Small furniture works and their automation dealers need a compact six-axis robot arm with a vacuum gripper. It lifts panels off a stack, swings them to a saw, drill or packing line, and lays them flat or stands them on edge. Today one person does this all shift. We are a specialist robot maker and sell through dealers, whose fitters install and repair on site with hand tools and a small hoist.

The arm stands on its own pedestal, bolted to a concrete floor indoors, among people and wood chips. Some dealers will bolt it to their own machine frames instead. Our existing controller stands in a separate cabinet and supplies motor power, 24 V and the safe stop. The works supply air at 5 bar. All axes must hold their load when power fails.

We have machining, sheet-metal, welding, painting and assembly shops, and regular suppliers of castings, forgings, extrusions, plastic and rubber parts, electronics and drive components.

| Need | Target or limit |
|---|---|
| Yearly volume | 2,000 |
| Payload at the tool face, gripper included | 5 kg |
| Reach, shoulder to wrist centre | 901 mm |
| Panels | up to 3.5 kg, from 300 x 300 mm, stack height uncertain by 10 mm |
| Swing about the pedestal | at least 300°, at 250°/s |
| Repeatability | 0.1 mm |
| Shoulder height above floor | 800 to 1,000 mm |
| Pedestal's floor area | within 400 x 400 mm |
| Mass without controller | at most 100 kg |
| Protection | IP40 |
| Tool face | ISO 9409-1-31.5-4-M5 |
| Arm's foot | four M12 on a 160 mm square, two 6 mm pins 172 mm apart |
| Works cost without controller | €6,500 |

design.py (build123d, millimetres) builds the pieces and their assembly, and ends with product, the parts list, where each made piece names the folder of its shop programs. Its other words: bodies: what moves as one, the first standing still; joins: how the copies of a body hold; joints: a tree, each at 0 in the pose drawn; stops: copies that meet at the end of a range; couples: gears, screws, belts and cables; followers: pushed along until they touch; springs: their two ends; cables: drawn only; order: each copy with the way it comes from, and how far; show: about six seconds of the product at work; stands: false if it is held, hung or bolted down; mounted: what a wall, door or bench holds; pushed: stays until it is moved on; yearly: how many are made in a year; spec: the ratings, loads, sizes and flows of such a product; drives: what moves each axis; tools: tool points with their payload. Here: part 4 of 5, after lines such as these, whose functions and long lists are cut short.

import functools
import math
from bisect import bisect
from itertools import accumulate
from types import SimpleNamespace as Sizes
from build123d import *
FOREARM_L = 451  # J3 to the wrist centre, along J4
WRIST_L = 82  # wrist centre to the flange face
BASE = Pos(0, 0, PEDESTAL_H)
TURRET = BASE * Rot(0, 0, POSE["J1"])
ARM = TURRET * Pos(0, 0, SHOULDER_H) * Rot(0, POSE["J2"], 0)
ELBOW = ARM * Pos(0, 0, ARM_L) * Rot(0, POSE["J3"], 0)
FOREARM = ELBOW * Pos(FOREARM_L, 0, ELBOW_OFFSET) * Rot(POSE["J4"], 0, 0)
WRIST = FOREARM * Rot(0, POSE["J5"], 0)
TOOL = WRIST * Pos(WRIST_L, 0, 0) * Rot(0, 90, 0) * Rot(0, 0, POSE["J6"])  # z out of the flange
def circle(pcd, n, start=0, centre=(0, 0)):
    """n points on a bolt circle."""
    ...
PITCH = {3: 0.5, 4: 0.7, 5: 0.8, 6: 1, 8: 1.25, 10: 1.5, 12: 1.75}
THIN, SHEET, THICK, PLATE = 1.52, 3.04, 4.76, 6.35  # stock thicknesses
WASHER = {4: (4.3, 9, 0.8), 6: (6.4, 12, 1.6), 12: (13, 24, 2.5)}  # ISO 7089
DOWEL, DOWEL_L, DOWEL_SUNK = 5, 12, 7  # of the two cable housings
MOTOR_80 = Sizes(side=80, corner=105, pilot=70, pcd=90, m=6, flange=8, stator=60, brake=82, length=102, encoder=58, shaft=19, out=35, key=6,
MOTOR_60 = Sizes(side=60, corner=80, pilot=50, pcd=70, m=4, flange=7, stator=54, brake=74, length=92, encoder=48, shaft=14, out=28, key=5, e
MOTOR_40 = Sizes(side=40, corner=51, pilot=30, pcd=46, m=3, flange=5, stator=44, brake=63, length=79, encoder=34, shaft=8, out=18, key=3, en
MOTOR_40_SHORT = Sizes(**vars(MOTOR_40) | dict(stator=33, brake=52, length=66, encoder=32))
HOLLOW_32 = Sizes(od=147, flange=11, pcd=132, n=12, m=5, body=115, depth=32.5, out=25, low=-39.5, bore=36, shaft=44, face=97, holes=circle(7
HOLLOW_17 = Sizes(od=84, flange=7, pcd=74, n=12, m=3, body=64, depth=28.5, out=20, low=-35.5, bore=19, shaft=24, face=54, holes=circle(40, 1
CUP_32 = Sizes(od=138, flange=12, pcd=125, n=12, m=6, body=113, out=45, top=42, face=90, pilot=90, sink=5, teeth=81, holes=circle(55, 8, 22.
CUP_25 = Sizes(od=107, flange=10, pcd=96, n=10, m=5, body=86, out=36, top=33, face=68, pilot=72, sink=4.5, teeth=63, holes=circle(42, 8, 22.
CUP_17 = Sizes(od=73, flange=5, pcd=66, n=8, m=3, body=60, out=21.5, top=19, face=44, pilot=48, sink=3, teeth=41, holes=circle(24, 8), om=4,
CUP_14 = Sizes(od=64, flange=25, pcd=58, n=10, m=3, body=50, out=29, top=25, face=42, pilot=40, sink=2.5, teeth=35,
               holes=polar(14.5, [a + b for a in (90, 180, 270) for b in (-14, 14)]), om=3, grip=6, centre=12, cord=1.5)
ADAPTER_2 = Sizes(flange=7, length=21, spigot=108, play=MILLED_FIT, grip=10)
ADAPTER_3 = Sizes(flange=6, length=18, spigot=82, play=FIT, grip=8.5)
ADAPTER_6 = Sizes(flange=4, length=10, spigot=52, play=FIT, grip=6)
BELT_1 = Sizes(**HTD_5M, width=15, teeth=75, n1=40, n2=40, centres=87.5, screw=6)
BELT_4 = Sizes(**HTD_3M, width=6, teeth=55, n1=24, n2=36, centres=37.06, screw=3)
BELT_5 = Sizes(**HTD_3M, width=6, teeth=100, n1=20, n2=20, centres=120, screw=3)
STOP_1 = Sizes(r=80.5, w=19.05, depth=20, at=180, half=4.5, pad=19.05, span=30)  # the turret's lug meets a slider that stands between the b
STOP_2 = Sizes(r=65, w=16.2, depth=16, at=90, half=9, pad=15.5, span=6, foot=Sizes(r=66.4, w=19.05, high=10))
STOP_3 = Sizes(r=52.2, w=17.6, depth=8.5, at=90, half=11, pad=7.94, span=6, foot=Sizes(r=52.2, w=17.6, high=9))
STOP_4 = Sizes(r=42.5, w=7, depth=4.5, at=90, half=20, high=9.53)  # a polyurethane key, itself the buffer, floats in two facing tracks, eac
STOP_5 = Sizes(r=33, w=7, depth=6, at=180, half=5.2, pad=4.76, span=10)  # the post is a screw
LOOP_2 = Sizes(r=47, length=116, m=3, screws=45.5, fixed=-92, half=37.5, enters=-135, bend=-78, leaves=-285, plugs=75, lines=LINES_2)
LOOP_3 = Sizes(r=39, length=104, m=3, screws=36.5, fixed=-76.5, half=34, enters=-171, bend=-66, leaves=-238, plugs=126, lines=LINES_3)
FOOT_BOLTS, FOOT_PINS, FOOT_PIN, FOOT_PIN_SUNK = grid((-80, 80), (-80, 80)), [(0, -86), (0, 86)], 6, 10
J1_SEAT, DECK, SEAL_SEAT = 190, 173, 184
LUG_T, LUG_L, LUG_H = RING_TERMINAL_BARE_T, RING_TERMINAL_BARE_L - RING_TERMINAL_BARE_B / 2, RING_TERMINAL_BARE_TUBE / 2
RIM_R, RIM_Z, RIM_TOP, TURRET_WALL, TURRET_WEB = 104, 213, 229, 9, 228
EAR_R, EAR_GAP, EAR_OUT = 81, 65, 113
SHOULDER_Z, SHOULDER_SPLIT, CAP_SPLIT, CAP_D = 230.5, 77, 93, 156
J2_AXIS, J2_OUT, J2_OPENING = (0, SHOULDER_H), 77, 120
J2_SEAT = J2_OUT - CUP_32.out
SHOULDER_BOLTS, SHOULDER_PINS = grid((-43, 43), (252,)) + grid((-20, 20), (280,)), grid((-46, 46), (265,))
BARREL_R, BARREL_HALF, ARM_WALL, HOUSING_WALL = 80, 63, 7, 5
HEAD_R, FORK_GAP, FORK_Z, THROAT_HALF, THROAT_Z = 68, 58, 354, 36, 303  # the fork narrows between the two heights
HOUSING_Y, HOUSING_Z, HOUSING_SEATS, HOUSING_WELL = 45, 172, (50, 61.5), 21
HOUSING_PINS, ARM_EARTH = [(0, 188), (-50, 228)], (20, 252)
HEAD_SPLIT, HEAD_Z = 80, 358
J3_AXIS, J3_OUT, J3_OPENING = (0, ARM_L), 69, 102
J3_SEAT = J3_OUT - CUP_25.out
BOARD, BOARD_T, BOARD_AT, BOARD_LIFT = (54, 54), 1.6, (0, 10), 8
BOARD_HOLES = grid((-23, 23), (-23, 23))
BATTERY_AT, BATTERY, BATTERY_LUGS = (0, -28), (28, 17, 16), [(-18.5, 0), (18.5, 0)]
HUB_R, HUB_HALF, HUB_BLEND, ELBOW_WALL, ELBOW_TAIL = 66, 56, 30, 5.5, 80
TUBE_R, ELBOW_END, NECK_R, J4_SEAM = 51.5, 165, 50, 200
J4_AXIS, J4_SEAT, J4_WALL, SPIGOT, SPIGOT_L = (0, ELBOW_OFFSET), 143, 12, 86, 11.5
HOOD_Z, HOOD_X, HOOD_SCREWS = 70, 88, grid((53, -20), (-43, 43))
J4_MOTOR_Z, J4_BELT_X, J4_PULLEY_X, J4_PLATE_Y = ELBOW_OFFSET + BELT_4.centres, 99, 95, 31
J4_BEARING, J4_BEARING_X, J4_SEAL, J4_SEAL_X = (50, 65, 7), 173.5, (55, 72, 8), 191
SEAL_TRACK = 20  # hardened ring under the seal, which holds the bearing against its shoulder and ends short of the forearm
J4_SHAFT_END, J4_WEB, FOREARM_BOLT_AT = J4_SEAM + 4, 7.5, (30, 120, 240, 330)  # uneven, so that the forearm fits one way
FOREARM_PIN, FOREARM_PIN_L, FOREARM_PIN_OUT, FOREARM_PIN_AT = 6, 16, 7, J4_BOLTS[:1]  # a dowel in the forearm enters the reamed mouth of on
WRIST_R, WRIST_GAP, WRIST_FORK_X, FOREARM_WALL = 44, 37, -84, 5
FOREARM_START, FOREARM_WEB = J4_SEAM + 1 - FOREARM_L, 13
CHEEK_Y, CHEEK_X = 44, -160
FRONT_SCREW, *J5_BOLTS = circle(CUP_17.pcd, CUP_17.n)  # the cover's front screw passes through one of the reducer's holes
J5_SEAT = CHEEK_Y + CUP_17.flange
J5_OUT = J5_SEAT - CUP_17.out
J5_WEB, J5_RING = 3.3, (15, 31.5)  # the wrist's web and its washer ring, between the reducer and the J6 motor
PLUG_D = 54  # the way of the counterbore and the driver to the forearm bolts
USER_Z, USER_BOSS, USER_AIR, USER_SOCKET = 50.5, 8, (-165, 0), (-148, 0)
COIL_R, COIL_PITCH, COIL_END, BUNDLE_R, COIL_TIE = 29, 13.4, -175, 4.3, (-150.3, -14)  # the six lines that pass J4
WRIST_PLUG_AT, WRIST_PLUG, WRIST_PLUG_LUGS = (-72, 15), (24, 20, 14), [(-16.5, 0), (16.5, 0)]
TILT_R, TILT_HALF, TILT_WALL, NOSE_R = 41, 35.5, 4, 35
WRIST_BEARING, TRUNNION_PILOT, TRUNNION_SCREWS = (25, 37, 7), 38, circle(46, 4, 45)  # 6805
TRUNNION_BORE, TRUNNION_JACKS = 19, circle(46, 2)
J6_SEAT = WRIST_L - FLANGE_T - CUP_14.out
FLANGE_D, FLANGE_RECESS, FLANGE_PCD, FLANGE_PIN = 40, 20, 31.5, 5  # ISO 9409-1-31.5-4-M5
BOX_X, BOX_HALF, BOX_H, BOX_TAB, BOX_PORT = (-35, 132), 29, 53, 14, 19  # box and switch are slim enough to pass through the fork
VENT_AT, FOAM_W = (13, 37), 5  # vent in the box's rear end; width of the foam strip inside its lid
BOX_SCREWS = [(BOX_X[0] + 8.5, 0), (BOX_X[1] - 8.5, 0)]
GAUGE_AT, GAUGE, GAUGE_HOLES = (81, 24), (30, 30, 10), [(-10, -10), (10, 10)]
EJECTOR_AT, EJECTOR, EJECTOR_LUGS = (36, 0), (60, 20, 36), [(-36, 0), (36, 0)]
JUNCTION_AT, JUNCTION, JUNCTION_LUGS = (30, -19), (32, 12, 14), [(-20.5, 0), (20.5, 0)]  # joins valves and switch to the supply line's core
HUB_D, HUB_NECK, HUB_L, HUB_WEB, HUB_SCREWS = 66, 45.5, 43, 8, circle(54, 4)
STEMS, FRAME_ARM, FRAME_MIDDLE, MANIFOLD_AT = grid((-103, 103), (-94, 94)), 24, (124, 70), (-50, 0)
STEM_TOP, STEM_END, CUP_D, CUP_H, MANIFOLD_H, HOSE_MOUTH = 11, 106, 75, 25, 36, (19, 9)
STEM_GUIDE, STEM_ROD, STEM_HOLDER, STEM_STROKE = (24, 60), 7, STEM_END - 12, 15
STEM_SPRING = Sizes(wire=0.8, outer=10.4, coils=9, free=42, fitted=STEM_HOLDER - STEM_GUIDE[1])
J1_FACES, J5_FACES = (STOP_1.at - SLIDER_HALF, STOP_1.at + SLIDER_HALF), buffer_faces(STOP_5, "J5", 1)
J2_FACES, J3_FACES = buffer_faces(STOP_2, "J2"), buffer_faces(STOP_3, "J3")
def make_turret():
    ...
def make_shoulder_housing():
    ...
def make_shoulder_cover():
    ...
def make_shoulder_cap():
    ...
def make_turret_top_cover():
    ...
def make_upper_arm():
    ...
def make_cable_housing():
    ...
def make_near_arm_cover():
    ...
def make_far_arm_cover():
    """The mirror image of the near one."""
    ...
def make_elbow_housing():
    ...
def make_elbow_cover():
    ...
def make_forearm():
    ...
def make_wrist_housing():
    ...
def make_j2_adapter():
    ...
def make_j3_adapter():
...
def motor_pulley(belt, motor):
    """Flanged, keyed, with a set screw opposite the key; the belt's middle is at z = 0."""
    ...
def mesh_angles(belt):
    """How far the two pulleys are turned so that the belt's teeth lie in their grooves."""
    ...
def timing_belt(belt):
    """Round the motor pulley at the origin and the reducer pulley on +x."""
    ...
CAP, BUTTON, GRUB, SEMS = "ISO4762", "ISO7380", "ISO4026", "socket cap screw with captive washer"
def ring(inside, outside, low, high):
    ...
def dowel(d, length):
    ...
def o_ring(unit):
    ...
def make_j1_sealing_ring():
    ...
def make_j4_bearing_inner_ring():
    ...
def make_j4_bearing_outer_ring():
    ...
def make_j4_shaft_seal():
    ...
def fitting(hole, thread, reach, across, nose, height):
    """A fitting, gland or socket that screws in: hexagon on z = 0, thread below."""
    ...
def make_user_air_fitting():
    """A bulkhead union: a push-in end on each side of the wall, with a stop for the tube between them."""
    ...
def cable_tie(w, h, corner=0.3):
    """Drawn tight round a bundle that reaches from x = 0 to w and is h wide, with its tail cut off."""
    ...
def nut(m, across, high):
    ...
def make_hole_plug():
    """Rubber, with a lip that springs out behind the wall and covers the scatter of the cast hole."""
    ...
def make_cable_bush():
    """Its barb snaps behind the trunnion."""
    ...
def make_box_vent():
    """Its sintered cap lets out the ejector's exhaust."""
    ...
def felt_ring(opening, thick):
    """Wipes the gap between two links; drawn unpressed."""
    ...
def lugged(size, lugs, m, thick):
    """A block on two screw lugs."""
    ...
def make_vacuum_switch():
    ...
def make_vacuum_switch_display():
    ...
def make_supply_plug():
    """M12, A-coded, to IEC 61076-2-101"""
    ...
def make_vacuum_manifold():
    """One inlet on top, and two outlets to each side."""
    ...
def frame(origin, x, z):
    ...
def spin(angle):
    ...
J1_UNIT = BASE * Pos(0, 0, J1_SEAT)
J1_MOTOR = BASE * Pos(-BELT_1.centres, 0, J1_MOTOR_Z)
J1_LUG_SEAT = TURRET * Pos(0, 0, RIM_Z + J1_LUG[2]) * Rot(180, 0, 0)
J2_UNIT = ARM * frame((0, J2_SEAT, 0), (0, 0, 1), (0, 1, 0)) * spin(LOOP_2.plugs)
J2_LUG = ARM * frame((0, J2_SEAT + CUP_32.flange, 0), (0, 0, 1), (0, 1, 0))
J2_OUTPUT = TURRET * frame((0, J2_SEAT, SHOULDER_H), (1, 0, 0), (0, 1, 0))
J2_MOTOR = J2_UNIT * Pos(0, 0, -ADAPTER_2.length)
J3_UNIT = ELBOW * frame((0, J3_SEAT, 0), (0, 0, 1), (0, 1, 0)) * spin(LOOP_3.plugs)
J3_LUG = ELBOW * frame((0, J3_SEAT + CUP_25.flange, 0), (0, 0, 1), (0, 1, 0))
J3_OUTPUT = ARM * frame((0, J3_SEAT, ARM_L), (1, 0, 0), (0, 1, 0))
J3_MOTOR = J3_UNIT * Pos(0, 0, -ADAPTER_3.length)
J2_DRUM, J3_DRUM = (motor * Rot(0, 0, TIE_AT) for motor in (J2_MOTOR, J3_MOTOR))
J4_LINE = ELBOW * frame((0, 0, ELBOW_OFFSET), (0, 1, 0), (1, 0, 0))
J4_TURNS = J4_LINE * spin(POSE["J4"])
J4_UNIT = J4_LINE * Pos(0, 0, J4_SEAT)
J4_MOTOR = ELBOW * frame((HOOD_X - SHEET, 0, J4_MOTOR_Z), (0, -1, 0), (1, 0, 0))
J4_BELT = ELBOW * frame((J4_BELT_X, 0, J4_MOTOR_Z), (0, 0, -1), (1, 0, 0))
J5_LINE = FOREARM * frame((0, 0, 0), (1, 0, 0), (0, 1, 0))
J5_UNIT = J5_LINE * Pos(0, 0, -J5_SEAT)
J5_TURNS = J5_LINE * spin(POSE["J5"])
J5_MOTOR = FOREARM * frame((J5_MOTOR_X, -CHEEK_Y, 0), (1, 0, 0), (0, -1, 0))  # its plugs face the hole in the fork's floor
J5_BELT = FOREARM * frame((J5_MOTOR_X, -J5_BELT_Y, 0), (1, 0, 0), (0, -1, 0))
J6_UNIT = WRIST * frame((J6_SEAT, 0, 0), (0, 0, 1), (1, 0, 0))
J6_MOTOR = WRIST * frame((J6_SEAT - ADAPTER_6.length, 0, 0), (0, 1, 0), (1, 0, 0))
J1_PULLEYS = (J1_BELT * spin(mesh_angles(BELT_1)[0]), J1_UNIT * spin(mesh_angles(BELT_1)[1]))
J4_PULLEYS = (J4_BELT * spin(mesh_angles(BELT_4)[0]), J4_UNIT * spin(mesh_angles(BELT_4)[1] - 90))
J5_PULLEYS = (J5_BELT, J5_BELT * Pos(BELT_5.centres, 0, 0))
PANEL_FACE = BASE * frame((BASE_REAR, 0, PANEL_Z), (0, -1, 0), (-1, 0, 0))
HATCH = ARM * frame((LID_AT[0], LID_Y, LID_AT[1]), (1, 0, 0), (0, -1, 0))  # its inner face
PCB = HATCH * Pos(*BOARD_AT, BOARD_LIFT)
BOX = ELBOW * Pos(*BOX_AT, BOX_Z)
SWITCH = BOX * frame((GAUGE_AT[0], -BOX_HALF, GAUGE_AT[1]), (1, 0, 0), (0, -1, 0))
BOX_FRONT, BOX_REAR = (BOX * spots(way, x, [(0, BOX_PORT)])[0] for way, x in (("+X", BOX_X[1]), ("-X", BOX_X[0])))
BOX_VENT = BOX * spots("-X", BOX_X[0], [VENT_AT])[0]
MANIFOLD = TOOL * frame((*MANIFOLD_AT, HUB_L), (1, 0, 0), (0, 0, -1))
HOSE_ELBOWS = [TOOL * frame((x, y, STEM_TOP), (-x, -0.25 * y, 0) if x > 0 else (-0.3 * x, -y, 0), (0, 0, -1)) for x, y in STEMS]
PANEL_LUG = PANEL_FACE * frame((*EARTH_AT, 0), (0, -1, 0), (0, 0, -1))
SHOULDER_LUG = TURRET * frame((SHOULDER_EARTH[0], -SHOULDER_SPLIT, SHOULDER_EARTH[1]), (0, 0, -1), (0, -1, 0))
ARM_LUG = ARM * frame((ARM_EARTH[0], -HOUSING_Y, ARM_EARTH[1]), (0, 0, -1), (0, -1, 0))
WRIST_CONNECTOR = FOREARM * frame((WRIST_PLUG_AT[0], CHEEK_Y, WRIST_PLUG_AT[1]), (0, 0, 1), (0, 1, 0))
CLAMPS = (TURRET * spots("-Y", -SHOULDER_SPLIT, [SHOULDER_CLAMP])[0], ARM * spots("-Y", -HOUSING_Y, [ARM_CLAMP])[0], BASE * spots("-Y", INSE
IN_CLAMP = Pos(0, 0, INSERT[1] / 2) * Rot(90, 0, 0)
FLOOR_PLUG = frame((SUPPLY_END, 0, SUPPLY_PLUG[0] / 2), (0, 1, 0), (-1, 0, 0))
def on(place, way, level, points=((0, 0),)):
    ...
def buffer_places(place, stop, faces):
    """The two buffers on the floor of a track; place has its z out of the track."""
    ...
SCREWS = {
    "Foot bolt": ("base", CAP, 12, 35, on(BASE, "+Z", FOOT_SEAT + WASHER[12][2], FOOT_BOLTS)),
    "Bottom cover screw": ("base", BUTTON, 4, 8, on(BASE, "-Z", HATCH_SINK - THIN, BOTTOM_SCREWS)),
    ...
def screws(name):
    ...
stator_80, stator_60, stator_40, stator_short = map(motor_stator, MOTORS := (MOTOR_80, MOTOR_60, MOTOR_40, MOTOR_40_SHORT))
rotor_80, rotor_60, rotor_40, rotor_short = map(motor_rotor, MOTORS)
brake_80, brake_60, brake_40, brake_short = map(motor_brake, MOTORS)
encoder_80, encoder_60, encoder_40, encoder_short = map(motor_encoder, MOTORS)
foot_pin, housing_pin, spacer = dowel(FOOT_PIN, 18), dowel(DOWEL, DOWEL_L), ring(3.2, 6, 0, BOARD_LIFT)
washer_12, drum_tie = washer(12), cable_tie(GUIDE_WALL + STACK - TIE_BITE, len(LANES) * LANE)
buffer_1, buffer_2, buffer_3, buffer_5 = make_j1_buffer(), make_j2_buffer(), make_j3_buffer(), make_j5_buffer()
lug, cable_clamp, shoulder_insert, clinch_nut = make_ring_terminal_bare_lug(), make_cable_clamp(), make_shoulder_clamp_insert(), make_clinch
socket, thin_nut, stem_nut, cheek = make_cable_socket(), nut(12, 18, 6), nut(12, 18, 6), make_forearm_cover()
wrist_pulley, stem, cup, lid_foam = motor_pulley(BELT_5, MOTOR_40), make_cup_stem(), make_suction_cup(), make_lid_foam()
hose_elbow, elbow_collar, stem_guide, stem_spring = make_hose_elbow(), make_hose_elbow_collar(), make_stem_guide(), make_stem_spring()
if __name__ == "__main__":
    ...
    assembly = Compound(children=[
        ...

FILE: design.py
        J1_UNIT * Pos(0, 0, -STOP_1.depth) * spin(STOP_1.at) * make_j1_stop_slider(),  # J1 stop slider-1
        *[p * buffer_1 for p in buffer_places(J1_UNIT * Pos(0, 0, -STOP_1.depth), STOP_1, J1_FACES)],  # J1 buffer
        BASE * make_j1_sealing_ring(),  # J1 sealing ring-1
        J1_MOTOR * stator_80,  # J1 motor stator-1
        J1_MOTOR * brake_80,  # J1 motor brake-1
        J1_MOTOR * encoder_80,  # J1 motor encoder-1
        J1_MOTOR * spin(mesh_angles(BELT_1)[0]) * rotor_80,  # J1 motor rotor-1
        J1_PULLEYS[0] * motor_pulley(BELT_1, MOTOR_80),  # J1 motor pulley-1
        J1_PULLEYS[1] * hollow_input(HOLLOW_32),  # J1 wave generator-1
        J1_PULLEYS[1] * make_j1_reducer_pulley(),  # J1 reducer pulley-1
        TURRET * Pos(0, 0, J1_SEAT) * hollow_output(HOLLOW_32),  # J1 reducer output-1
        TURRET * make_turret(),  # Turret-1
        J1_LUG_SEAT * make_j1_stop_lug(),  # J1 stop lug-1
        TURRET * Pos(0, 0, TURRET_WEB) * make_j1_washer_ring(),  # J1 washer ring-1
        on(TURRET, "+Y", CAP_SPLIT, [J2_AXIS])[0] * make_j2_washer_ring(),  # J2 washer ring-1
        *[p * buffer_2 for p in buffer_places(on(TURRET, "-Y", EAR_GAP + STOP_2.depth, [J2_AXIS])[0], STOP_2, J2_FACES)],  # J2 buffer
        *[p * housing_pin for p in on(TURRET, "-Y", DOWEL_SUNK - EAR_GAP, SHOULDER_PINS)],  # Shoulder dowel
        TURRET * make_j1_sleeve(),  # J1 sleeve-1
        TURRET * make_turret_top_cover(),  # Turret top cover-1
        TURRET * make_shoulder_housing(),  # Shoulder housing-1
        TURRET * make_shoulder_cover(),  # Shoulder cover-1
        TURRET * make_shoulder_cap(),  # Shoulder cap-1
        J2_OUTPUT * cup_output(CUP_32),  # J2 flexspline-1
        ARM * make_upper_arm(),  # Upper arm-1
        J2_LUG * make_j2_stop_lug(),  # J2 stop lug-1
        J2_DRUM * make_j2_cable_drum(),  # J2 cable drum-1
        J2_DRUM * tie_seat(LOOP_2, J2_SEAT - ADAPTER_2.length) * drum_tie,  # Drum tie-1
        on(ARM, "+Y", HEAD_SPLIT, [J3_AXIS])[0] * make_j3_washer_ring(),  # J3 washer ring-1
        *[p * buffer_3 for p in buffer_places(on(ARM, "-Y", FORK_GAP + STOP_3.depth, [J3_AXIS])[0], STOP_3, J3_FACES)],  # J3 buffer
        *[p * housing_pin for p in on(ARM, "-Y", DOWEL_SUNK - HOUSING_Y, HOUSING_PINS)],  # Arm dowel
        J2_UNIT * cup_housing(CUP_32),  # J2 circular spline-1
        J2_UNIT * make_j2_adapter(),  # J2 adapter-1
        J2_UNIT * Pos(0, 0, -0.4 * CUP_32.cord) * o_ring(CUP_32),  # J2 O-ring-1
        J2_MOTOR * stator_80,  # J2 motor stator-1
        J2_MOTOR * brake_80,  # J2 motor brake-1
        J2_MOTOR * encoder_80,  # J2 motor encoder-1
        J2_MOTOR * rotor_80,  # J2 motor rotor-1
        J2_UNIT * wave_generator(CUP_32, MOTOR_80, ADAPTER_2),  # J2 wave generator-1
        HATCH * Pos(0, 0, -THICK) * make_board_hatch(),  # Board hatch-1
        *[p * spacer for p in on(PCB, "+Z", -BOARD_LIFT, BOARD_HOLES)],  # Board spacer
        PCB * make_measurement_board(),  # Measurement board-1
        HATCH * Pos(*BATTERY_AT) * lugged(BATTERY, BATTERY_LUGS, 3, 2),  # Backup battery-1
        ARM * make_cable_housing(),  # Cable housing-1
        ARM * make_near_arm_cover(),  # Near arm cover-1
        ARM * make_far_arm_cover(),  # Far arm cover-1
        J3_OUTPUT * cup_output(CUP_25),  # J3 flexspline-1
        ELBOW * make_elbow_housing(),  # Elbow housing-1
        ELBOW * make_elbow_cover(),  # Elbow cover-1
        J3_LUG * make_j3_stop_lug(),  # J3 stop lug-1
        J3_DRUM * make_j3_cable_drum(),  # J3 cable drum-1
        J3_DRUM * tie_seat(LOOP_3, J3_SEAT - ADAPTER_3.length) * drum_tie,  # Drum tie-2
        J3_UNIT * cup_housing(CUP_25),  # J3 circular spline-1
        J3_UNIT * make_j3_adapter(),  # J3 adapter-1
        J3_UNIT * Pos(0, 0, -0.4 * CUP_25.cord) * o_ring(CUP_25),  # J3 O-ring-1
        J3_MOTOR * stator_60,  # J3 motor stator-1
        J3_MOTOR * brake_60,  # J3 motor brake-1
        J3_MOTOR * encoder_60,  # J3 motor encoder-1
        J3_MOTOR * rotor_60,  # J3 motor rotor-1
        J3_UNIT * wave_generator(CUP_25, MOTOR_60, ADAPTER_3),  # J3 wave generator-1
        J4_UNIT * hollow_housing(HOLLOW_17),  # J4 reducer housing-1
        J4_MOTOR * make_j4_motor_plate(),  # J4 motor plate-1
        J4_BELT * timing_belt(BELT_4),  # J4 belt-1
        J4_MOTOR * stator_40,  # J4 motor stator-1
        J4_MOTOR * brake_40,  # J4 motor brake-1
        J4_MOTOR * encoder_40,  # J4 motor encoder-1
        J4_PULLEYS[0] * Pos(0, 0, HOOD_X - SHEET - J4_BELT_X) * rotor_40,  # J4 motor rotor-1
        J4_PULLEYS[0] * motor_pulley(BELT_4, MOTOR_40),  # J4 motor pulley-1
        J4_PULLEYS[1] * hollow_input(HOLLOW_17),  # J4 wave generator-1
        J4_PULLEYS[1] * make_j4_reducer_pulley(),  # J4 reducer pulley-1
        J4_LINE * make_extender(),  # Extender-1
        J4_LINE * Pos(0, 0, J4_SEAM + 0.5 - STOP_4.high / 2) * spin(STOP_4.at) * make_j4_stop_key(),  # J4 stop key-1
        J4_LINE * Pos(0, 0, J4_BEARING_X) * make_j4_bearing_outer_ring(),  # J4 bearing outer ring-1
        J4_LINE * Pos(0, 0, J4_SEAL_X) * make_j4_shaft_seal(),  # J4 shaft seal-1
        BOX * Pos(0, 0, -THICK) * make_box_bracket(),  # Box bracket-1
        BOX * make_box_tray(),  # Box tray-1
        BOX * make_box_lid(),  # Box lid-1
        *[p * lid_foam for p in (BOX, BOX * Pos(sum(BOX_X), 0, 0) * Rot(0, 0, 180))],  # Lid foam
        BOX * Pos(*EJECTOR_AT, THIN) * lugged(EJECTOR, EJECTOR_LUGS, 4, 3.5),  # Vacuum ejector-1
        BOX * Pos(*JUNCTION_AT, THIN) * lugged(JUNCTION, JUNCTION_LUGS, 3, 2.5),  # Box connector-1
        FLOOR_PLUG * make_supply_plug(),  # Supply plug-1
        SWITCH * make_vacuum_switch(),  # Vacuum switch-1
        SWITCH * make_vacuum_switch_display(),  # Vacuum switch display-1
        BOX_FRONT * fitting(6, 12, 9, 18, 17, 32),  # Vacuum outlet-1
        BOX_REAR * fitting(7, 12, 9, 15, 15, 18),  # Supply gland-1
        BOX_VENT * make_box_vent(),  # Box vent-1
        *[p * Pos(0, 0, -THIN - 6) * thin_nut for p in (BOX_FRONT, BOX_REAR, BOX_VENT)],  # Box nut

        J4_TURNS * Pos(0, 0, J4_SEAT) * hollow_output(HOLLOW_17),  # J4 reducer output-1
        J4_TURNS * make_j4_shaft(),  # J4 shaft-1
        J4_TURNS * make_j4_sleeve(),  # J4 sleeve-1
        J4_TURNS * Pos(0, 0, J4_BEARING_X) * make_j4_bearing_inner_ring(),  # J4 bearing inner ring-1
        J4_TURNS * Pos(0, 0, J4_BEARING_X + J4_BEARING[2]) * ring(J4_BEARING[0], J4_SEAL[0], 0, SEAL_TRACK),  # J4 seal track-1
        J5_LINE * Pos(0, 0, CHEEK_Y + 3) * make_cable_bush(),  # Cable bush-1
        FOREARM * make_forearm(),  # Forearm-1
        on(FOREARM, "+X", J4_SHAFT_END - FOREARM_L - FOREARM_PIN_OUT, FOREARM_PIN_AT)[0] * dowel(FOREARM_PIN, FOREARM_PIN_L),  # Forearm dowel-1
        on(FOREARM, "+X", FOREARM_START + FOREARM_WEB)[0] * make_forearm_washer_ring(),  # Forearm washer ring-1
        FOREARM * cheek,  # Forearm cover-1
        FOREARM * Rot(180, 0, 0) * cheek,  # Forearm cover-2
        on(FOREARM, "+Y", CHEEK_Y, [FRONT_SCREW])[0] * ring(3.2, 6, 0, CUP_17.flange),  # Cover spacer-1
        WRIST_CONNECTOR * lugged(WRIST_PLUG, WRIST_PLUG_LUGS, 3, 2),  # Wrist connector-1
        FOREARM * frame((COIL_TIE[0], CHEEK_Y, COIL_TIE[1]), (0, -1, 0), (0, 0, -1)) * cable_tie(CHEEK_Y - COIL_R + BUNDLE_R + 2, 2 * BUNDLE_R + 4.2),  # Coil tie-1
        on(FOREARM, "+X", WRIST_FORK_X)[0] * make_hole_plug(),  # Hole plug-1
        FOREARM * Pos(*USER_AIR, USER_Z) * make_user_air_fitting(),  # User air fitting-1
        FOREARM * Pos(*USER_SOCKET, USER_Z) * fitting(4, 12, USER_BOSS, 13, 13, 16),  # User socket-1
        J5_UNIT * cup_housing(CUP_17),  # J5 circular spline-1
        J5_MOTOR * make_j5_motor_plate(),  # J5 motor plate-1
        J5_BELT * timing_belt(BELT_5),  # J5 belt-1
        J5_LINE * make_trunnion(),  # Trunnion-1
        J5_LINE * Pos(0, 0, TILT_HALF - WRIST_BEARING[2]) * ring(WRIST_BEARING[0], 28.8, 0, WRIST_BEARING[2]),  # Wrist bearing inner ring-1
        J5_MOTOR * stator_40,  # J5 motor stator-1
        J5_MOTOR * brake_40,  # J5 motor brake-1
        J5_MOTOR * encoder_40,  # J5 motor encoder-1
        J5_MOTOR * rotor_40,  # J5 motor rotor-1
        J5_PULLEYS[0] * wrist_pulley,  # J5 pulley-1
        J5_PULLEYS[1] * wrist_pulley,  # J5 pulley-2
        J5_UNIT * make_j5_wave_generator(),  # J5 wave generator-1
        J5_TURNS * Pos(0, 0, -J5_SEAT) * cup_output(CUP_17),  # J5 flexspline-1
        WRIST * make_wrist_housing(),  # Wrist housing-1
        on(WRIST, "+Y", J5_WEB - J5_OUT)[0] * make_j5_washer_ring(),  # J5 washer ring-1
        *[p * buffer_5 for p in buffer_places(on(WRIST, "+Y", TILT_HALF - STOP_5.depth)[0], STOP_5, J5_FACES)],  # J5 buffer
        J5_TURNS * Pos(0, 0, TILT_HALF - WRIST_BEARING[2]) * ring(28.9, WRIST_BEARING[1], 0, WRIST_BEARING[2]),  # Wrist bearing outer ring-1
        J6_UNIT * cup_housing(CUP_14),  # J6 circular spline-1
        J6_UNIT * make_j6_clamp_ring(),  # J6 clamp ring-1
        J6_UNIT * make_j6_adapter(),  # J6 adapter-1
        J6_UNIT * Pos(0, 0, -0.4 * CUP_14.cord) * o_ring(CUP_14),  # J6 O-ring-1
        J6_MOTOR * stator_short,  # J6 motor stator-1
        J6_MOTOR * brake_short,  # J6 motor brake-1
        J6_MOTOR * encoder_short,  # J6 motor encoder-1
        J6_MOTOR * rotor_short,  # J6 motor rotor-1
        J6_MOTOR * Pos(0, 0, ADAPTER_6.length) * wave_generator(CUP_14, MOTOR_40_SHORT, ADAPTER_6),  # J6 wave generator-1
        TOOL * Pos(0, 0, J6_SEAT - WRIST_L) * cup_output(CUP_14),  # J6 flexspline-1
        TOOL * make_tool_flange(),  # Tool flange-1
        TOOL * Pos(FLANGE_PCD / 2, 0, -5) * dowel(FLANGE_PIN, 10),  # Tool pin-1
        TOOL * make_gripper_hub(),  # Gripper hub-1
        TOOL * Pos(0, 0, HUB_L) * make_gripper_frame(),  # Gripper frame-1
        *[p * stem for p in on(TOOL, "+Z", 0, STEMS)],  # Cup stem
        *[p * stem_guide for p in on(TOOL, "+Z", 0, STEMS)],  # Stem guide
        *[p * stem_spring for p in on(TOOL, "+Z", STEM_GUIDE[1], STEMS)],  # Stem spring
        *[p * stem_nut for p in on(TOOL, "+Z", HUB_L - 6, STEMS)],  # Stem nut
        *[p * cup for p in on(TOOL, "+Z", STEM_END, STEMS)],  # Suction cup
        *[p * hose_elbow for p in HOSE_ELBOWS],  # Hose elbow
        *[p * elbow_collar for p in HOSE_ELBOWS],  # Hose elbow collar
        MANIFOLD * make_vacuum_manifold(),  # Vacuum manifold-1
        PANEL_LUG * lug,  # Earth terminal-1
        PANEL_LUG * Pos(0, 0, LUG_T) * nut(4, 7, 3.2),  # Earth nut-1
        SHOULDER_LUG * lug,  # Earth terminal-2
        ARM_LUG * lug,  # Earth terminal-3
        CLAMPS[0] * cable_clamp,  # Shoulder cable clamp-1
        CLAMPS[1] * cable_clamp,  # Arm cable clamp-1
        CLAMPS[0] * IN_CLAMP * shoulder_insert,  # Shoulder clamp insert-1
        CLAMPS[1] * IN_CLAMP * make_arm_clamp_insert(),  # Arm clamp insert-1
        BASE * make_j1_cable_bracket(),  # J1 cable bracket-1
        CLAMPS[2] * cable_clamp,  # Base cable clamp-1
        CLAMPS[2] * IN_CLAMP * shoulder_insert,  # Base clamp insert-1
        on(ARM, "-Y", -BARREL_HALF)[0] * felt_ring(J2_OPENING, 2.7),  # J2 felt ring-1
        on(ELBOW, "-Y", -HUB_HALF)[0] * felt_ring(J3_OPENING, 3.2),  # J3 felt ring-1
        *[p * clinch_nut for p in on(BOX, "-Z", BOX_H - 2 * THIN, BOX_SCREWS)],  # Clinch nut
        *screws("Foot bolt"),  # Foot bolt
        *screws("Bottom cover screw"),  # Bottom cover screw
        *screws("Connector plate screw"),  # Connector plate screw
        *screws("Socket screw"),  # Socket screw
        *screws("Earth bolt"),  # Earth bolt
        *screws("J1 reducer screw"),  # J1 reducer screw
        *screws("J1 motor screw"),  # J1 motor screw
        *screws("J1 plate screw"),  # J1 plate screw
        *screws("J1 bracket screw"),  # J1 bracket screw
        *screws("Base clamp screw"),  # Base clamp screw
        *screws("J1 set screw"),  # J1 set screw
        *screws("J1 pulley screw"),  # J1 pulley screw
        *screws("J1 output screw"),  # J1 output screw
        *screws("J1 lug screw"),  # J1 lug screw
        *screws("Turret blanking screw"),  # Turret blanking screw
        *screws("Top cover screw"),  # Top cover screw
        *screws("J2 output screw"),  # J2 output screw
        *screws("Shoulder cap screw"),  # Shoulder cap screw
        *screws("Shoulder housing screw"),  # Shoulder housing screw
        *screws("Shoulder cover screw"),  # Shoulder cover screw
        *screws("Turret earth screw"),  # Turret earth screw
        *screws("Shoulder clamp screw"),  # Shoulder clamp screw
        *screws("Arm clamp screw"),  # Arm clamp screw
        *screws("J2 reducer screw"),  # J2 reducer screw
        *screws("J2 lug screw"),  # J2 lug screw
        *screws("J2 drum screw"),  # J2 drum screw
        *screws("Arm earth screw"),  # Arm earth screw
        *screws("J2 motor screw"),  # J2 motor screw
        *screws("J2 shaft screw"),  # J2 shaft screw
        *screws("Board screw"),  # Board screw
        *screws("Battery screw"),  # Battery screw
        *screws("Hatch screw"),  # Hatch screw
        *screws("J3 output screw"),  # J3 output screw
        *screws("Cable housing screw"),  # Cable housing screw
        *screws("Cable housing upper screw"),  # Cable housing upper screw
        *screws("Near cover screw"),  # Near cover screw
        *screws("Far cover screw"),  # Far cover screw
        *screws("J3 reducer screw"),  # J3 reducer screw
        *screws("J3 lug screw"),  # J3 lug screw
        *screws("J3 drum screw"),  # J3 drum screw
        *screws("J3 motor screw"),  # J3 motor screw
        *screws("J3 shaft screw"),  # J3 shaft screw
        *screws("J4 reducer screw"),  # J4 reducer screw
        *screws("J4 motor screw"),  # J4 motor screw
        *screws("J4 plate screw"),  # J4 plate screw
        *screws("J4 set screw"),  # J4 set screw
        *screws("J4 pulley screw"),  # J4 pulley screw
        *screws("Extender screw"),  # Extender screw
        *screws("Elbow blanking screw"),  # Elbow blanking screw
        *screws("Elbow cover screw"),  # Elbow cover screw
        *screws("Box screw"),  # Box screw
        *screws("Ejector screw"),  # Ejector screw
        *screws("Box connector screw"),  # Box connector screw
        *screws("Switch screw"),  # Switch screw
        *screws("Box lid screw"),  # Box lid screw
        *screws("J4 output screw"),  # J4 output screw
        *screws("Forearm screw"),  # Forearm screw
        *screws("J5 reducer screw"),  # J5 reducer screw
        *screws("J5 motor screw"),  # J5 motor screw
        *screws("J5 plate screw"),  # J5 plate screw
        *screws("J5 motor set screw"),  # J5 motor set screw
        *screws("J5 reducer set screw"),  # J5 reducer set screw
        *screws("Trunnion screw"),  # Trunnion screw
        *screws("Belt cover screw"),  # Belt cover screw
        *screws("Cable cover screw"),  # Cable cover screw
        *screws("Belt cover front screw"),  # Belt cover front screw
        *screws("Cable cover front screw"),  # Cable cover front screw
        *screws("J5 stop screw"),  # J5 stop screw
        *screws("Wrist connector screw"),  # Wrist connector screw
        *screws("Wrist blanking screw"),  # Wrist blanking screw
        *screws("J5 output screw"),  # J5 output screw
        *screws("J6 reducer screw"),  # J6 reducer screw
        *screws("J6 motor screw"),  # J6 motor screw
        *screws("J6 shaft screw"),  # J6 shaft screw
        *screws("Flange screw"),  # Flange screw
        *screws("Grease plug"),  # Grease plug
        *screws("Tool screw"),  # Tool screw
        *screws("Frame screw"),  # Frame screw
    ])


# ---------------------------------------------------------------- the product
def at(place, *point):
    return [round(v, 3) for v in (place * Pos(*point)).position]


def way(place, *direction):
    return [round(v, 6) for v in (place * Pos(*direction)).position - place.position]


def thread(m, start, end, male=False, pitch=None):
    return {"male": male, "d": m, "pitch": pitch or PITCH[m], "from": [round(v, 3) for v in start], "to": [round(v, 3) for v in end]}


def tapped(m, points, top, floor):
    return [thread(m, (*p, top), (*p, floor)) for p in points]


def made(material, finish, *names):
    return {name: {"folder": name.lower().replace(" ", "_"), "material": material, "finish": finish} for name in names}


def bought(name, material, finish, grams, threads=None, **more):
    return {"bought": name, "material": material, "finish": finish, "grams": grams, **({"threads": threads} if threads else {}), **more}


def servo(axis, motor, rating, grams, leads="keyed angle plugs"):
    name = f"short-frame AC servo motor for robot joints, {motor.side} flange, {motor.length} long with its 24 V brake and absolute encoder, 200 V {rating}, lip-sealed shaft, {leads}"
    return {f"{axis} motor stator": bought(name, "steel", "black paint", round(0.58 * grams)),
            f"{axis} motor rotor": bought(name, "steel", "bright steel", round(0.16 * grams), tapped(motor.end, [(0, 0)], motor.out, motor.out - 3 * motor.end)),
            f"{axis} motor brake": bought(name, "steel", "dark grey paint", round(0.22 * grams)),
            f"{axis} motor encoder": bought(name, "PBT-GF30", "#b02020 plastic", round(0.04 * grams))}


def cup_unit(axis, unit, rating, grams):
    name = f"strain wave reducer, {rating}, with crossed roller bearing"
    return {f"{axis} circular spline": bought(name, "alloy steel", "grey steel", grams[0]),
            f"{axis} flexspline": bought(name, "alloy steel", "bright steel", grams[1], tapped(unit.om, unit.holes, unit.out, unit.out - unit.grip)),
            f"{axis} wave generator": bought(name, "bearing steel", "bright steel", grams[2])}


def hollow_unit(axis, unit, rating, grams):
    name = f"strain wave reducer, hollow unit {rating}, bore {unit.bore}"
    return {f"{axis} reducer housing": bought(name, "alloy steel", "grey steel", grams[0]),
            f"{axis} reducer output": bought(name, "bearing steel", "bright steel", grams[1], tapped(unit.om, unit.holes, unit.out, unit.out - unit.grip)),
            f"{axis} wave generator": bought(name, "alloy steel", "bright steel", grams[2], tapped(unit.im, circle(unit.ipcd, 6), unit.low, unit.low + 5.5))}


def pulley_entry(belt, motor, grams):
    name = f"timing pulley HTD {belt.pitch}M, {belt.n1} teeth, {belt.width} mm belt, bore {motor.shaft}, keyway"
    return bought(name, "aluminium 6061", "aluminium", grams, [thread(belt.screw, (1 - tip_radius(belt, belt.n1), 0, 0), (-motor.shaft / 2, 0, 0))])


def belt_entry(belt, grams):
    name = f"timing belt round-tooth {belt.pitch} mm, {belt.width} wide, endless, {belt.teeth * belt.pitch} long, {belt.teeth} teeth"
    return bought(name, "rubber", "black rubber", grams, flexible=True)


def stud(m, reach, pitch=None):
    return [thread(m, (0, 0, 0), (0, 0, -reach), True, pitch)]


def screw_entry(name, standard, m, length):
    if standard == SEMS:
        return bought(f"{standard} M{m} x {length}", "steel", "blackened steel", round(0.0125 * m * m * length, 1), [thread(m, (0, 0, -WASHER[m][2]), (0, 0, -length), True)])
    return {"bought": f"{standard} M{m}x{length}", "finish": "zinc steel" if standard == BUTTON or name.startswith("Cable housing") else "blackened steel"}


COMPENSATOR = (f"level compensator M12x1 for a suction cup, stroke {STEM_STROKE}, non-rotating, with compression spring "
               f"{STEM_SPRING.wire} x {STEM_SPRING.outer} x {STEM_SPRING.free}, {STEM_SPRING.coils} coils, 0.45 N/mm")
WHITE, CREAM, GREY = "#f2f2f4 paint", "#e4e1d3 paint", "#c9c9c0 paint"
PIECES = {
    **made("aluminium A356", WHITE, "Base", "Turret", "Shoulder housing", "Upper arm", "Cable housing", "Elbow housing", "Forearm", "Wrist housing"),
    **made("PC-ABS", "#f2f2f4 plastic", "Turret top cover", "Shoulder cover", "Shoulder cap", "Near arm cover", "Far arm cover", "Elbow cover", "Forearm cover"),
    **made("aluminium 6061-T6", WHITE, "Extender", "Board hatch"),
    **made("aluminium 6061-T6", "aluminium", "J2 adapter", "J3 adapter", "J6 adapter", "J1 reducer pulley", "J4 reducer pulley", "Gripper hub", "Gripper frame", "Box bracket"),
    **made("aluminium 6061-T6", "black anodised aluminium", "J6 clamp ring"),
    **made("steel C45", "blackened steel", "J4 shaft", "Trunnion"),
    **made("alloy steel 42CrMo4", "blackened steel", "J1 stop slider", "J1 stop lug", "J2 stop lug", "J3 stop lug", "J1 washer ring", "J2 washer ring", "J3 washer ring",
           "Forearm washer ring", "J5 washer ring"),
    **made("TPU", "#d89020 plastic", "J1 buffer", "J2 buffer", "J3 buffer", "J4 stop key", "J5 buffer"),  # polyurethane plate, 60 Shore D
    **made("PA6", "grey plastic", "J2 cable drum", "J3 cable drum"),
    **made("stainless steel 303", "stainless steel", "Tool flange"),
    **made("acetal (POM)", "white plastic", "J1 sleeve", "J4 sleeve"),
    **made("mild steel S235", GREY, "Floor plate", "Column", "Top plate"),
    **made("mild steel S235", "zinc steel", "J1 motor plate", "J4 motor plate", "J5 motor plate", "Connector plate", "J1 cable bracket"),
    **made("steel DC01", "zinc steel", "Bottom cover"),
    **{f"{place} cable clamp": {"folder": "cable_clamp", "material": "steel DC01", "finish": "zinc steel"} for place in ("Shoulder", "Arm", "Base")},
    **made("rubber NBR", "black rubber", "Shoulder clamp insert", "Arm clamp insert"),  # 60 Shore A
    "Base clamp insert": {"folder": "shoulder_clamp_insert", "material": "rubber NBR", "finish": "black rubber"},
    **made("steel DC01", CREAM, "Box tray", "Box lid"),
    **made("FR4", "green", "Measurement board"),
    **servo("J1", MOTOR_80, "750 W 2.39 N m", 3000), **servo("J2", MOTOR_80, "750 W 2.39 N m", 3000), **servo("J3", MOTOR_60, "400 W 1.27 N m", 1600),
    **servo("J4", MOTOR_40, "100 W 0.32 N m", 650), **servo("J5", MOTOR_40, "100 W 0.32 N m", 650), **servo("J6", MOTOR_40_SHORT, "50 W 0.16 N m", 500, "two high-flex leads with keyed plugs"),
    **hollow_unit("J1", HOLLOW_32, "32, 100 to 1, 137 N m", (3120, 950, 290)), **hollow_unit("J4", HOLLOW_17, "17, 50 to 1, 16 N m", (700, 210, 90)),
    **cup_unit("J2", CUP_32, "high-torque cup unit 32, 120 to 1, 178 N m", (1880, 750, 570)), **cup_unit("J3", CUP_25, "high-torque cup unit 25, 100 to 1, 87 N m", (900, 335, 265)),
    **cup_unit("J5", CUP_17, "flat unit 17 with input shaft, 80 to 1, 15 N m", (290, 100, 80)), **cup_unit("J6", CUP_14, "flat unit 14, 50 to 1, 5.4 N m", (380, 90, 55)),
    "J1 motor pulley": pulley_entry(BELT_1, MOTOR_80, 135), "J4 motor pulley": pulley_entry(BELT_4, MOTOR_40, 8), "J5 pulley": pulley_entry(BELT_5, MOTOR_40, 5),
    "J1 belt": belt_entry(BELT_1, 21), "J4 belt": belt_entry(BELT_4, 2.2), "J5 belt": belt_entry(BELT_5, 4),
    **{f"{axis} O-ring": {"bought": f"ORING {unit.pilot}x{unit.cord}", "material": "rubber NBR"} for axis, unit in (("J2", CUP_32), ("J3", CUP_25), ("J6", CUP_14))},
    **{f"J4 bearing {side} ring": bought("thin section bearing 50 x 65 x 7, radial, 6.1 kN", "bearing steel", "bright steel", grams) for side, grams in (("inner", 18), ("outer", 34))},
    **{f"Wrist bearing {side} ring": {"bought": "BEARING 6805"} for side in ("inner", "outer")},
    "J1 sealing ring": bought(f"axial lip seal {SEAL_SEAT} x 10, NBR on a steel case", "rubber NBR", "black rubber", 45),
    "J4 shaft seal": bought("radial shaft seal 55 x 72 x 8, NBR", "rubber NBR", "black rubber", 19),
    "J4 seal track": bought("hardened and ground sleeve IR 50 x 55 x 20", "bearing steel", "bright steel", 63),
    "Cable bush": bought(f"snap-in cable grommet bush {TRUNNION_BORE}, flanged", "PA6", "black plastic", 2),
    "Foot pin": {"bought": "ISO2338 6x18"}, "Tool pin": {"bought": "ISO2338 5x10"}, "Foot washer": {"bought": "ISO7089 M12"},
    "Forearm dowel": {"bought": f"ISO2338 {FOREARM_PIN}x{FOREARM_PIN_L}"},
    **{f"{place} dowel": {"bought": f"ISO2338 {DOWEL}x{DOWEL_L}"} for place in ("Shoulder", "Arm")},
    **{f"{place} tie": bought("cable tie 3.6 x 140, nylon, 180 N", "PA6", "white plastic", 0.5, flexible=True) for place in ("Drum", "Coil")},
    "Cover spacer": bought("aluminium round spacer M3 x 5, plain, outside 6", "aluminium", "aluminium", 0.3),
    "Wrist connector": bought("panel connector with two keyed, latching sockets of 6 poles, 250 V 3 A, two M3", "PA6", "black plastic", 7),
    "Earth nut": {"bought": "ISO4032 M4"}, "Clinch nut": {"bought": "CLINCH M3"},
    "Earth terminal": bought("bare ring terminal 2.5 mm2, M4", "copper, tinned", "tin", 1.2),
    **{f"{axis} felt ring": bought(f"self-adhesive felt wiper ring {d + 4} x {d + 16}", "felt", "grey felt", 2) for axis, d in (("J2", J2_OPENING), ("J3", J3_OPENING))},
    "Box nut": {"bought": "ISO4035 M12x1.5"}, "Stem nut": {"bought": "ISO4035 M12x1"},
    "Board spacer": bought("aluminium spacer 3.2 x 6 x 8", "aluminium", "aluminium", 0.5),
    "Backup battery": bought("lithium battery pack 3.6 V 1.2 Ah, 1/2 AA primary cell in a case with lugs, two leads and keyed plug", "ABS", "#2850a0 plastic", 14),
    "Power socket": bought("circular flange socket 26, 26 poles, 250 V 5 A (15 A peak), keyed, crimp contacts and cable grip", "zinc", "nickel", 55),
    "Signal socket": bought("circular flange socket 26, 32 poles, 60 V 2 A, keyed, crimp contacts and cable grip", "zinc", "nickel", 50),
    "Air inlet": bought("push-in bulkhead fitting M12x1, 4 mm tube, 10 bar", "brass", "nickel", 16, stud(12, 12, 1)),
    "Brake release button": bought("push button M12x1 with guard collar, momentary changeover contact, 24 V 5 A", "brass", "nickel", 10, stud(12, 8, 1)),
    "User air fitting": bought("push-in bulkhead union M10x1, 4 mm tube at both ends, 10 bar", "brass", "nickel", 11, stud(10, USER_BOSS, 1)),
    "User socket": bought("circular socket M12x1, 12 poles, 30 V 1.5 A, crimp contacts", "brass", "nickel", 14, stud(12, USER_BOSS, 1)),
    "Hole plug": bought(f"rubber blanking grommet for a {PLUG_D} mm hole, 6 mm wall", "rubber EPDM", "white rubber", 14),
    "Vacuum ejector": bought("vacuum ejector with latching supply valve and blow-off valve, each 24 V 2 W, check valve and silencer, 5 bar", "PBT-GF30", "grey plastic", 110),
    "Vacuum switch": bought("digital vacuum switch 30 x 30, 24 V 1 W, PNP output, three-core lead", "ABS", "#d8d6d0 plastic", 35, tapped(3, GAUGE_HOLES, 0, 7.5)),
    "Vacuum switch display": bought("digital vacuum switch 30 x 30, 24 V 1 W, PNP output, three-core lead", "PC", "#6fd020 plastic", 1),
    "Box connector": bought("distribution connector, one keyed socket of 5 poles to three of 3 poles, 30 V 2 A, two M3", "PA6", "black plastic", 8),
    "Supply plug": bought("circular cable plug M12, A-coded, 5 poles, 60 V 4 A", "PA6", "black plastic", 14),
    "Vacuum outlet": bought("push-in bulkhead fitting M12x1.5, 6 mm tube, 10 bar", "PBT-GF30", "white plastic", 10, stud(12, 9, 1.5)),
    "Supply gland": bought("cable gland M12x1.5, for 4 to 7 mm", "PA6", "#d8d6d0 plastic", 5, stud(12, 9, 1.5)),
    "Box vent": bought("sintered vent M12x1.5 in a brass body", "brass", "nickel", 12, stud(12, 9, 1.5)),
    "Lid foam": bought(f"self-adhesive EPDM foam strip {FOAM_W} x 2, cut to length", "rubber EPDM", "black rubber", 0.4),
    "Stem guide": bought(COMPENSATOR, "brass", "nickel", 28, [thread(12, (0, 0, STEM_GUIDE[0]), (0, 0, HUB_L + PLATE), True, 1)]),
    "Cup stem": bought(COMPENSATOR, "steel", "nickel", 34, tapped(5, [(0, 0)], STEM_TOP, STEM_TOP + 6) + tapped(8, [(0, 0)], STEM_END, STEM_END - 8)),
    "Stem spring": bought(COMPENSATOR, "stainless steel 304", "stainless steel", 1.3),
    "Suction cup": bought("vacuum suction cup 75 mm, deep, nitrile, M8 male, 148 N", "rubber NBR", "black rubber", 30, stud(8, 7)),
    "Hose elbow": bought("fixed push-in angle fitting, M5 stud, for 4 mm vacuum hose", "PBT-GF30", "black plastic", 4, stud(5, 4)),
    "Hose elbow collar": bought("fixed push-in angle fitting, M5 stud, for 4 mm vacuum hose", "acetal (POM)", "#28308c plastic", 0.3),
    "Vacuum manifold": bought("push-in manifold 6 mm to four 4 mm, M6 stud", "PBT-GF30", "dark grey plastic", 14, stud(6, 6)),
    **{name: screw_entry(name, *entry[1:4]) for name, entry in SCREWS.items()},
}
COUNT = {"Foot pin": 2, "Foot washer": 4, "Board spacer": 4, "Box nut": 3, "Lid foam": 2, "Forearm cover": 2, "Cup stem": 4, "Stem guide": 4, "Stem spring": 4, "Stem nut": 4, "Suction cup": 4,
         "Hose elbow": 4, "Hose elbow collar": 4, "Clinch nut": 2, "J1 buffer": 2, "J2 buffer": 2, "J3 buffer": 2, "J5 buffer": 2, "Shoulder dowel": 2, "Arm dowel": 2,
         **{name: len(entry[4]) for name, entry in SCREWS.items()}}
PLUNGERS = {f"plunger {k}": stem for k, stem in enumerate(STEMS, 1)}
# What each moving body carries, besides its screws.
CARRIES = {
    "J1 rotor": ["J1 motor rotor", "J1 motor pulley"],
    "J1 input": ["J1 wave generator", "J1 reducer pulley"],
    "turret": ["J1 reducer output", "Turret", "J1 sleeve", "Turret top cover", "Shoulder housing", "Shoulder cover", "Shoulder cap", "J2 flexspline", "Earth terminal-2",
        "Shoulder cable clamp", "Shoulder clamp insert", "J1 stop lug", "J1 washer ring", "J2 washer ring", "J2 buffer", "Shoulder dowel"],
    "upper arm": ["Upper arm", "J2 stop lug", "J2 circular spline", "J2 adapter", "J2 O-ring", "J2 motor stator", "J2 motor brake", "J2 motor encoder", "Board hatch",
        "Board spacer", "Measurement board", "Backup battery", "Cable housing", "Near arm cover", "Far arm cover", "J3 flexspline", "Arm cable clamp", "J2 felt ring",
        "J2 cable drum", "Drum tie-1", "J3 washer ring", "J3 buffer", "Arm dowel", "Earth terminal-3", "Arm clamp insert"],
    "J2 rotor": ["J2 motor rotor", "J2 wave generator"],
    "elbow": ["Elbow housing", "Elbow cover", "J3 stop lug", "J3 circular spline", "J3 adapter", "J3 O-ring", "J3 motor stator", "J3 motor brake", "J3 motor encoder",
        "J4 reducer housing", "J4 motor plate", "J4 belt", "J4 motor stator", "J4 motor brake", "J4 motor encoder", "Extender", "J4 bearing outer ring", "J4 shaft seal",
        "Box bracket", "Box tray", "Box lid", "Vacuum ejector", "Vacuum switch", "Vacuum switch display", "Vacuum outlet", "Supply gland", "Box nut", "J3 felt ring",
        "Clinch nut", "J3 cable drum", "Drum tie-2", "Box connector", "Box vent", "Lid foam"],
    "J4 key": ["J4 stop key"],
    "J3 rotor": ["J3 motor rotor", "J3 wave generator"],
    "J4 rotor": ["J4 motor rotor", "J4 motor pulley"],
    "J4 input": ["J4 wave generator", "J4 reducer pulley"],
    "forearm": ["J4 reducer output", "J4 shaft", "J4 sleeve", "J4 bearing inner ring", "J4 seal track", "Cable bush", "Forearm", "Forearm cover", "Hole plug",
        "User air fitting", "User socket", "J5 circular spline", "J5 motor plate", "J5 belt", "Trunnion", "Wrist bearing inner ring", "J5 motor stator", "J5 motor brake",
        "J5 motor encoder", "Cover spacer", "Wrist connector", "Coil tie", "Forearm dowel", "Forearm washer ring"],
    "J5 rotor": ["J5 motor rotor", "J5 pulley-1"],
    "J5 input": ["J5 pulley-2", "J5 wave generator"],
    "wrist": ["J5 flexspline", "Wrist housing", "Wrist bearing outer ring", "J6 circular spline", "J6 adapter", "J6 O-ring", "J6 motor stator", "J6 motor brake",
        "J6 motor encoder", "J5 buffer", "J5 washer ring", "J6 clamp ring"],
    "J6 rotor": ["J6 motor rotor", "J6 wave generator"],
    "flange": ["J6 flexspline", "Tool flange", "Tool pin", "Gripper hub", "Gripper frame", "Stem guide", "Stem spring", "Stem nut", "Vacuum manifold"],
    **{plunger: [f"{name}-{k}" for name in ("Cup stem", "Suction cup", "Hose elbow", "Hose elbow collar")] for k, plunger in enumerate(PLUNGERS, 1)},
}


def copies(*names):
    return [copy for name in names for copy in ([name] if name[-2] == "-" else [f"{name}-{k + 1}" for k in range(COUNT.get(name, 1))])]


# ---------------------------------------------------------------- order of assembly
def put(names, place=BASE, direction=(0, 0, 1), travel=40):
    names = [names] if isinstance(names, str) else names
    return {"put": names if names[0][0] == "@" else copies(*names), "from": way(place, *direction), "travel": travel}


def drive_in(name, travel=None):
    """The step of a set of screws that lie side by side."""
    return put(name, SCREWS[name][4][0], (0, 0, 1), travel or SCREWS[name][3] + 2)


def group(name, steps, place, direction, travel):
    return [{"group": name, "steps": steps}, put("@" + name, place, direction, travel)]


def motor_of(axis):
    return [f"{axis} motor {part}" for part in ("stator", "rotor", "brake", "encoder")]


IN, OUT, NEAR, FAR, AHEAD, BEHIND = (0, 0, -1), (0, 0, 1), (0, -1, 0), (0, 1, 0), (1, 0, 0), (-1, 0, 0)


def coaxial_drive(axis, unit):
    """Adapter to motor, wave generator to shaft, O-ring, then the greased reducer."""
    return [put(motor_of(axis)), put(f"{axis} adapter", unit), drive_in(f"{axis} motor screw", 120), put(f"{axis} wave generator", unit), drive_in(f"{axis} shaft screw"),
            put(f"{axis} O-ring", unit), put([f"{axis} circular spline", f"{axis} flexspline"], unit)]


def tied(name):
    return {"put": [name], "in_place": "tied"}


def loop_in(axis, motor, tie):
    """The package is laid round its drum and tied in front of the joint; the drum then slides over the motor with it."""
    return [*group(f"{axis} loop", [put(f"{axis} cable drum"), tied(tie)], motor, IN, 130), drive_in(f"{axis} drum screw", 130)]


def clamp_on(place, link):
    return [put(f"{place} clamp insert", link, NEAR), put(f"{place} cable clamp", link, NEAR), drive_in(f"{place} clamp screw", 25)]


def belt_motor(axis, motor, pulley, set_screw):
    return [put(motor_of(axis)), put(f"{axis} motor plate", motor), drive_in(f"{axis} motor screw", 120), put(pulley, motor), drive_in(set_screw, 30)]


def hollow_gear(axis, unit):
    return [put([f"{axis} reducer housing", f"{axis} reducer output", f"{axis} wave generator"]), put(f"{axis} reducer pulley", unit, IN), drive_in(f"{axis} pulley screw")]


def belt_on(axis):
    """The endless belt is slipped over its pulleys with the motor slid inward, then tensioned; "wound" is the nearest word"""
    return {"put": [f"{axis} belt-1"], "in_place": "wound"}


# The arm is built on a stand that leaves the underside of its base free.
LINKS = [
    put("Base"), put("J1 buffer"), put("J1 stop slider"), *group("J1 gear", hollow_gear("J1", J1_UNIT), BASE, OUT, 110), drive_in("J1 reducer screw", 40),
    *group("J1 motor", belt_motor("J1", J1_MOTOR, "J1 motor pulley", "J1 set screw"), BASE, IN, 170), belt_on("J1"),
    drive_in("J1 plate screw", 140), put("J1 sealing ring"), put("J1 sleeve", travel=100),
    *group("turret", [put("Turret"), put("J1 stop lug", TURRET, IN), drive_in("J1 lug screw", 30), drive_in("Turret blanking screw"), put("J2 buffer", TURRET, NEAR),
                      put("Shoulder dowel", TURRET, NEAR)], TURRET, OUT, 40),
    put("J1 washer ring", travel=75), drive_in("J1 output screw", 110),
    # The harness comes wired to the connector panel; its other ends carry small plugs or bare crimp contacts. They go in at the rear and, guided through the open
    # underside and the open top of the turret, up the J1 sleeve and out at the turret's cable window. The J1 motor and encoder are plugged in from below.
    *group("connector panel", [put("Connector plate"), put(["Power socket", "Signal socket", "Air inlet", "Brake release button"], PANEL_FACE), drive_in("Socket screw", 30),
                               drive_in("Earth bolt"), put("Earth terminal-1", PANEL_LUG), put("Earth nut", PANEL_LUG)], PANEL_FACE, OUT, 40),
    drive_in("Connector plate screw"),
    # The package's bight is drawn out of the underside and clamped to its bracket, which then goes in with it.
    *group("base clamp", [put("J1 cable bracket"), *clamp_on("Base", BASE)], BASE, IN, 60), drive_in("J1 bracket screw", 20),
    put("Turret top cover", travel=60), drive_in("Top cover screw", 40),
    *group("upper arm", [put("Upper arm"), put("J3 buffer", ARM, NEAR), put("Arm dowel", ARM, NEAR), put("J2 felt ring", ARM, NEAR),
                         *group("J2 drive", coaxial_drive("J2", J2_UNIT), ARM, FAR, 180), drive_in("J2 reducer screw", 60),
                         put("J2 stop lug", ARM, FAR), drive_in("J2 lug screw", 60)], ARM, NEAR, 200),
    put("J2 washer ring", TURRET, FAR), drive_in("J2 output screw"),
    put("Shoulder housing", TURRET, NEAR, 60), drive_in("Shoulder housing screw"),  # its window goes over the package's free end

    *group("elbow", [
        put("Elbow housing"), put("J3 felt ring", ELBOW, NEAR),
        *group("J3 drive", coaxial_drive("J3", J3_UNIT), ELBOW, FAR, 160), drive_in("J3 reducer screw", 50),
        put("J3 stop lug", ELBOW, FAR), drive_in("J3 lug screw", 50),
        *group("J4 gear", hollow_gear("J4", J4_UNIT), ELBOW, AHEAD, 70), drive_in("J4 reducer screw", 30),
        {"group": "J4 motor", "steps": belt_motor("J4", J4_MOTOR, "J4 motor pulley", "J4 set screw")},
        {"put": ["@J4 motor"], "path": [way(ELBOW, -24, 0, 0), way(ELBOW, 0, 0, 70)]}, belt_on("J4"),
        drive_in("J4 plate screw", 100),
        put("J4 sleeve", ELBOW, AHEAD, 90), put("Extender", ELBOW, AHEAD, 100),
        *[put(f"Extender screw-{k + 1}", place, OUT, 16) for k, place in enumerate(SCREWS["Extender screw"][4])],
        # Bearing and seal track are pressed on the shaft at the bench; its flange passes the extender's shoulder.
        *group("J4 spindle", [put("J4 shaft"), put(["J4 bearing inner ring", "J4 bearing outer ring"], ELBOW, AHEAD), put("J4 seal track", ELBOW, AHEAD)], ELBOW, AHEAD, 50),
        drive_in("J4 output screw", 50), put("J4 shaft seal", ELBOW, AHEAD)], ELBOW, NEAR, 170),
    put("J3 washer ring", ARM, FAR), drive_in("J3 output screw"),
    put("J4 stop key", FOREARM, AHEAD), *group("forearm", [put("Forearm"), put("Forearm dowel", FOREARM, BEHIND)], FOREARM, AHEAD, 40),
    put("Forearm washer ring", FOREARM, AHEAD, 300), drive_in("Forearm screw", 300), put(["User air fitting", "User socket"], FOREARM),
    *group("wrist", [put("Wrist housing"), put("J5 buffer", WRIST, FAR), drive_in("Wrist blanking screw")], FOREARM, AHEAD, 100),
    *group("J5 gear", [put(["J5 circular spline", "J5 flexspline", "J5 wave generator"]), put("J5 pulley-2", FOREARM, NEAR), drive_in("J5 reducer set screw", 45)], FOREARM, NEAR, 50),
    drive_in("J5 reducer screw", 30), put("J5 washer ring", WRIST, FAR, 90), drive_in("J5 output screw", 90), drive_in("J5 stop screw"),
    # The J6 motor's leads are drawn out through the empty bearing seat; the bearing, pressed on the trunnion at the bench, slides in over them.
    *group("J6 drive", coaxial_drive("J6", J6_UNIT), J6_UNIT, OUT, 120), put("J6 clamp ring", J6_UNIT), drive_in("J6 reducer screw"),
    *group("flange", [put("Tool flange"), put("Tool pin", TOOL)], TOOL, OUT, 40), drive_in("Flange screw"), drive_in("Grease plug", 16),
    *group("trunnion", [put("Trunnion"), put(["Wrist bearing inner ring", "Wrist bearing outer ring"], FOREARM, NEAR), put("Cable bush", FOREARM, FAR)], FOREARM, FAR, 40),
    drive_in("Trunnion screw"), put("Wrist connector", FOREARM, FAR), drive_in("Wrist connector screw", 20),
]
WIRING = [
    # The package's free end goes in beside the J2 motor, is guided up the arm through the open hatch, and comes out at the cable window.
    *loop_in("J2", J2_MOTOR, "Drum tie-1"), *clamp_on("Shoulder", TURRET), put("Earth terminal-2", TURRET, NEAR), drive_in("Turret earth screw"),
    *clamp_on("Arm", ARM), put("Earth terminal-3", ARM, NEAR), drive_in("Arm earth screw"),
    # The end, still free, is fed through the cable housing, which slides along it to its seat.
    put("Cable housing", ARM, NEAR, 60), drive_in("Cable housing screw", 50), drive_in("Cable housing upper screw", 50),
    # Only now does it go in beside the J3 motor and, guided through the open elbow, line by line down the J4 sleeve into the forearm.
    *loop_in("J3", J3_MOTOR, "Drum tie-2"), tied("Coil tie-1"),
    *group("J5 motor", belt_motor("J5", J5_MOTOR, "J5 pulley-1", "J5 motor set screw"), FOREARM, NEAR, 110), belt_on("J5"), drive_in("J5 plate screw"),
    # The board is plugged in outside the arm, at the length of its service loops.
    *group("board", [put("Board hatch"), put(["Board spacer", "Backup battery"], HATCH), drive_in("Battery screw", 25), put("Measurement board", HATCH), drive_in("Board screw")], HATCH, IN, 120),
]
COVERS = [
    drive_in("Hatch screw"), {"put": ["Hole plug-1"], "path": [way(FOREARM, 16, 0, 0), way(FOREARM, 0, 0, 90)]},
    put("Bottom cover", BASE, IN), drive_in("Bottom cover screw"),
    put("Shoulder cover", TURRET, NEAR), drive_in("Shoulder cover screw", 35), put("Shoulder cap", TURRET, FAR), drive_in("Shoulder cap screw", 30),
    put("Near arm cover", ARM, NEAR), drive_in("Near cover screw", 25), put("Far arm cover", ARM, FAR), drive_in("Far cover screw", 25),
    put("Elbow cover", ELBOW), drive_in("Elbow cover screw", 45), drive_in("Elbow blanking screw", 20),
    put("Forearm cover-1", FOREARM, NEAR), drive_in("Belt cover screw", 30), drive_in("Belt cover front screw", 30),
    put("Cover spacer", FOREARM, FAR), put("Forearm cover-2", FOREARM, FAR), drive_in("Cable cover screw", 30), drive_in("Cable cover front screw", 30),
]
ORDER = [
    put("Floor plate"), put("Column"), put("Top plate"), put("Foot pin"),
    *group("arm", LINKS + WIRING + COVERS, BASE, OUT, 40),
    *[{"put": [copy], "path": [way(BASE, 0, 0, 45), way(BASE, 0, y, 0)]} for name in ("Foot washer", "Foot bolt") for copy, (_, y) in zip(copies(name), FOOT_BOLTS)],
    put("Box bracket", BOX), *group("box tray", [put("Box tray"), {"put": copies("Clinch nut"), "path": [way(BOX, 0, 0, -6), way(BOX, 0, -50, 0)]}], BOX, OUT, 40),
    drive_in("Box screw", 70), put("Vacuum outlet", BOX_FRONT), put("Supply gland", BOX_REAR), put("Box vent", BOX_VENT),
    {"put": ["Box nut-1"], "path": [way(BOX, -22, 0, 0), way(BOX, 0, 0, 60)]}, {"put": ["Box nut-2"], "path": [way(BOX, 22, 0, 0), way(BOX, 0, 0, 60)]},
    {"put": ["Box nut-3"], "path": [way(BOX, 22, 0, 0), way(BOX, 0, 0, 60)]},
    put("Vacuum ejector", BOX, OUT, 70), drive_in("Ejector screw", 70),
    put("Box connector", BOX, OUT, 70), drive_in("Box connector screw", 70), put("Supply plug"),
    *group("box lid", [put("Box lid"), put("Lid foam", BOX, IN, 60), put(["Vacuum switch", "Vacuum switch display"], SWITCH), drive_in("Switch screw")], BOX, OUT, 70), drive_in("Box lid screw"),
    put("Gripper hub", TOOL), drive_in("Tool screw", 50),
    *group("gripper", [put("Gripper frame"), put(["Stem guide", "Cup stem", "Stem spring"], TOOL, OUT, 60), put("Stem nut", TOOL, IN, 50), put("Suction cup", TOOL),
                       put(["Hose elbow", "Hose elbow collar"], TOOL, IN), put("Vacuum manifold", TOOL, IN)], TOOL, OUT, 80),
    drive_in("Frame screw"),
]
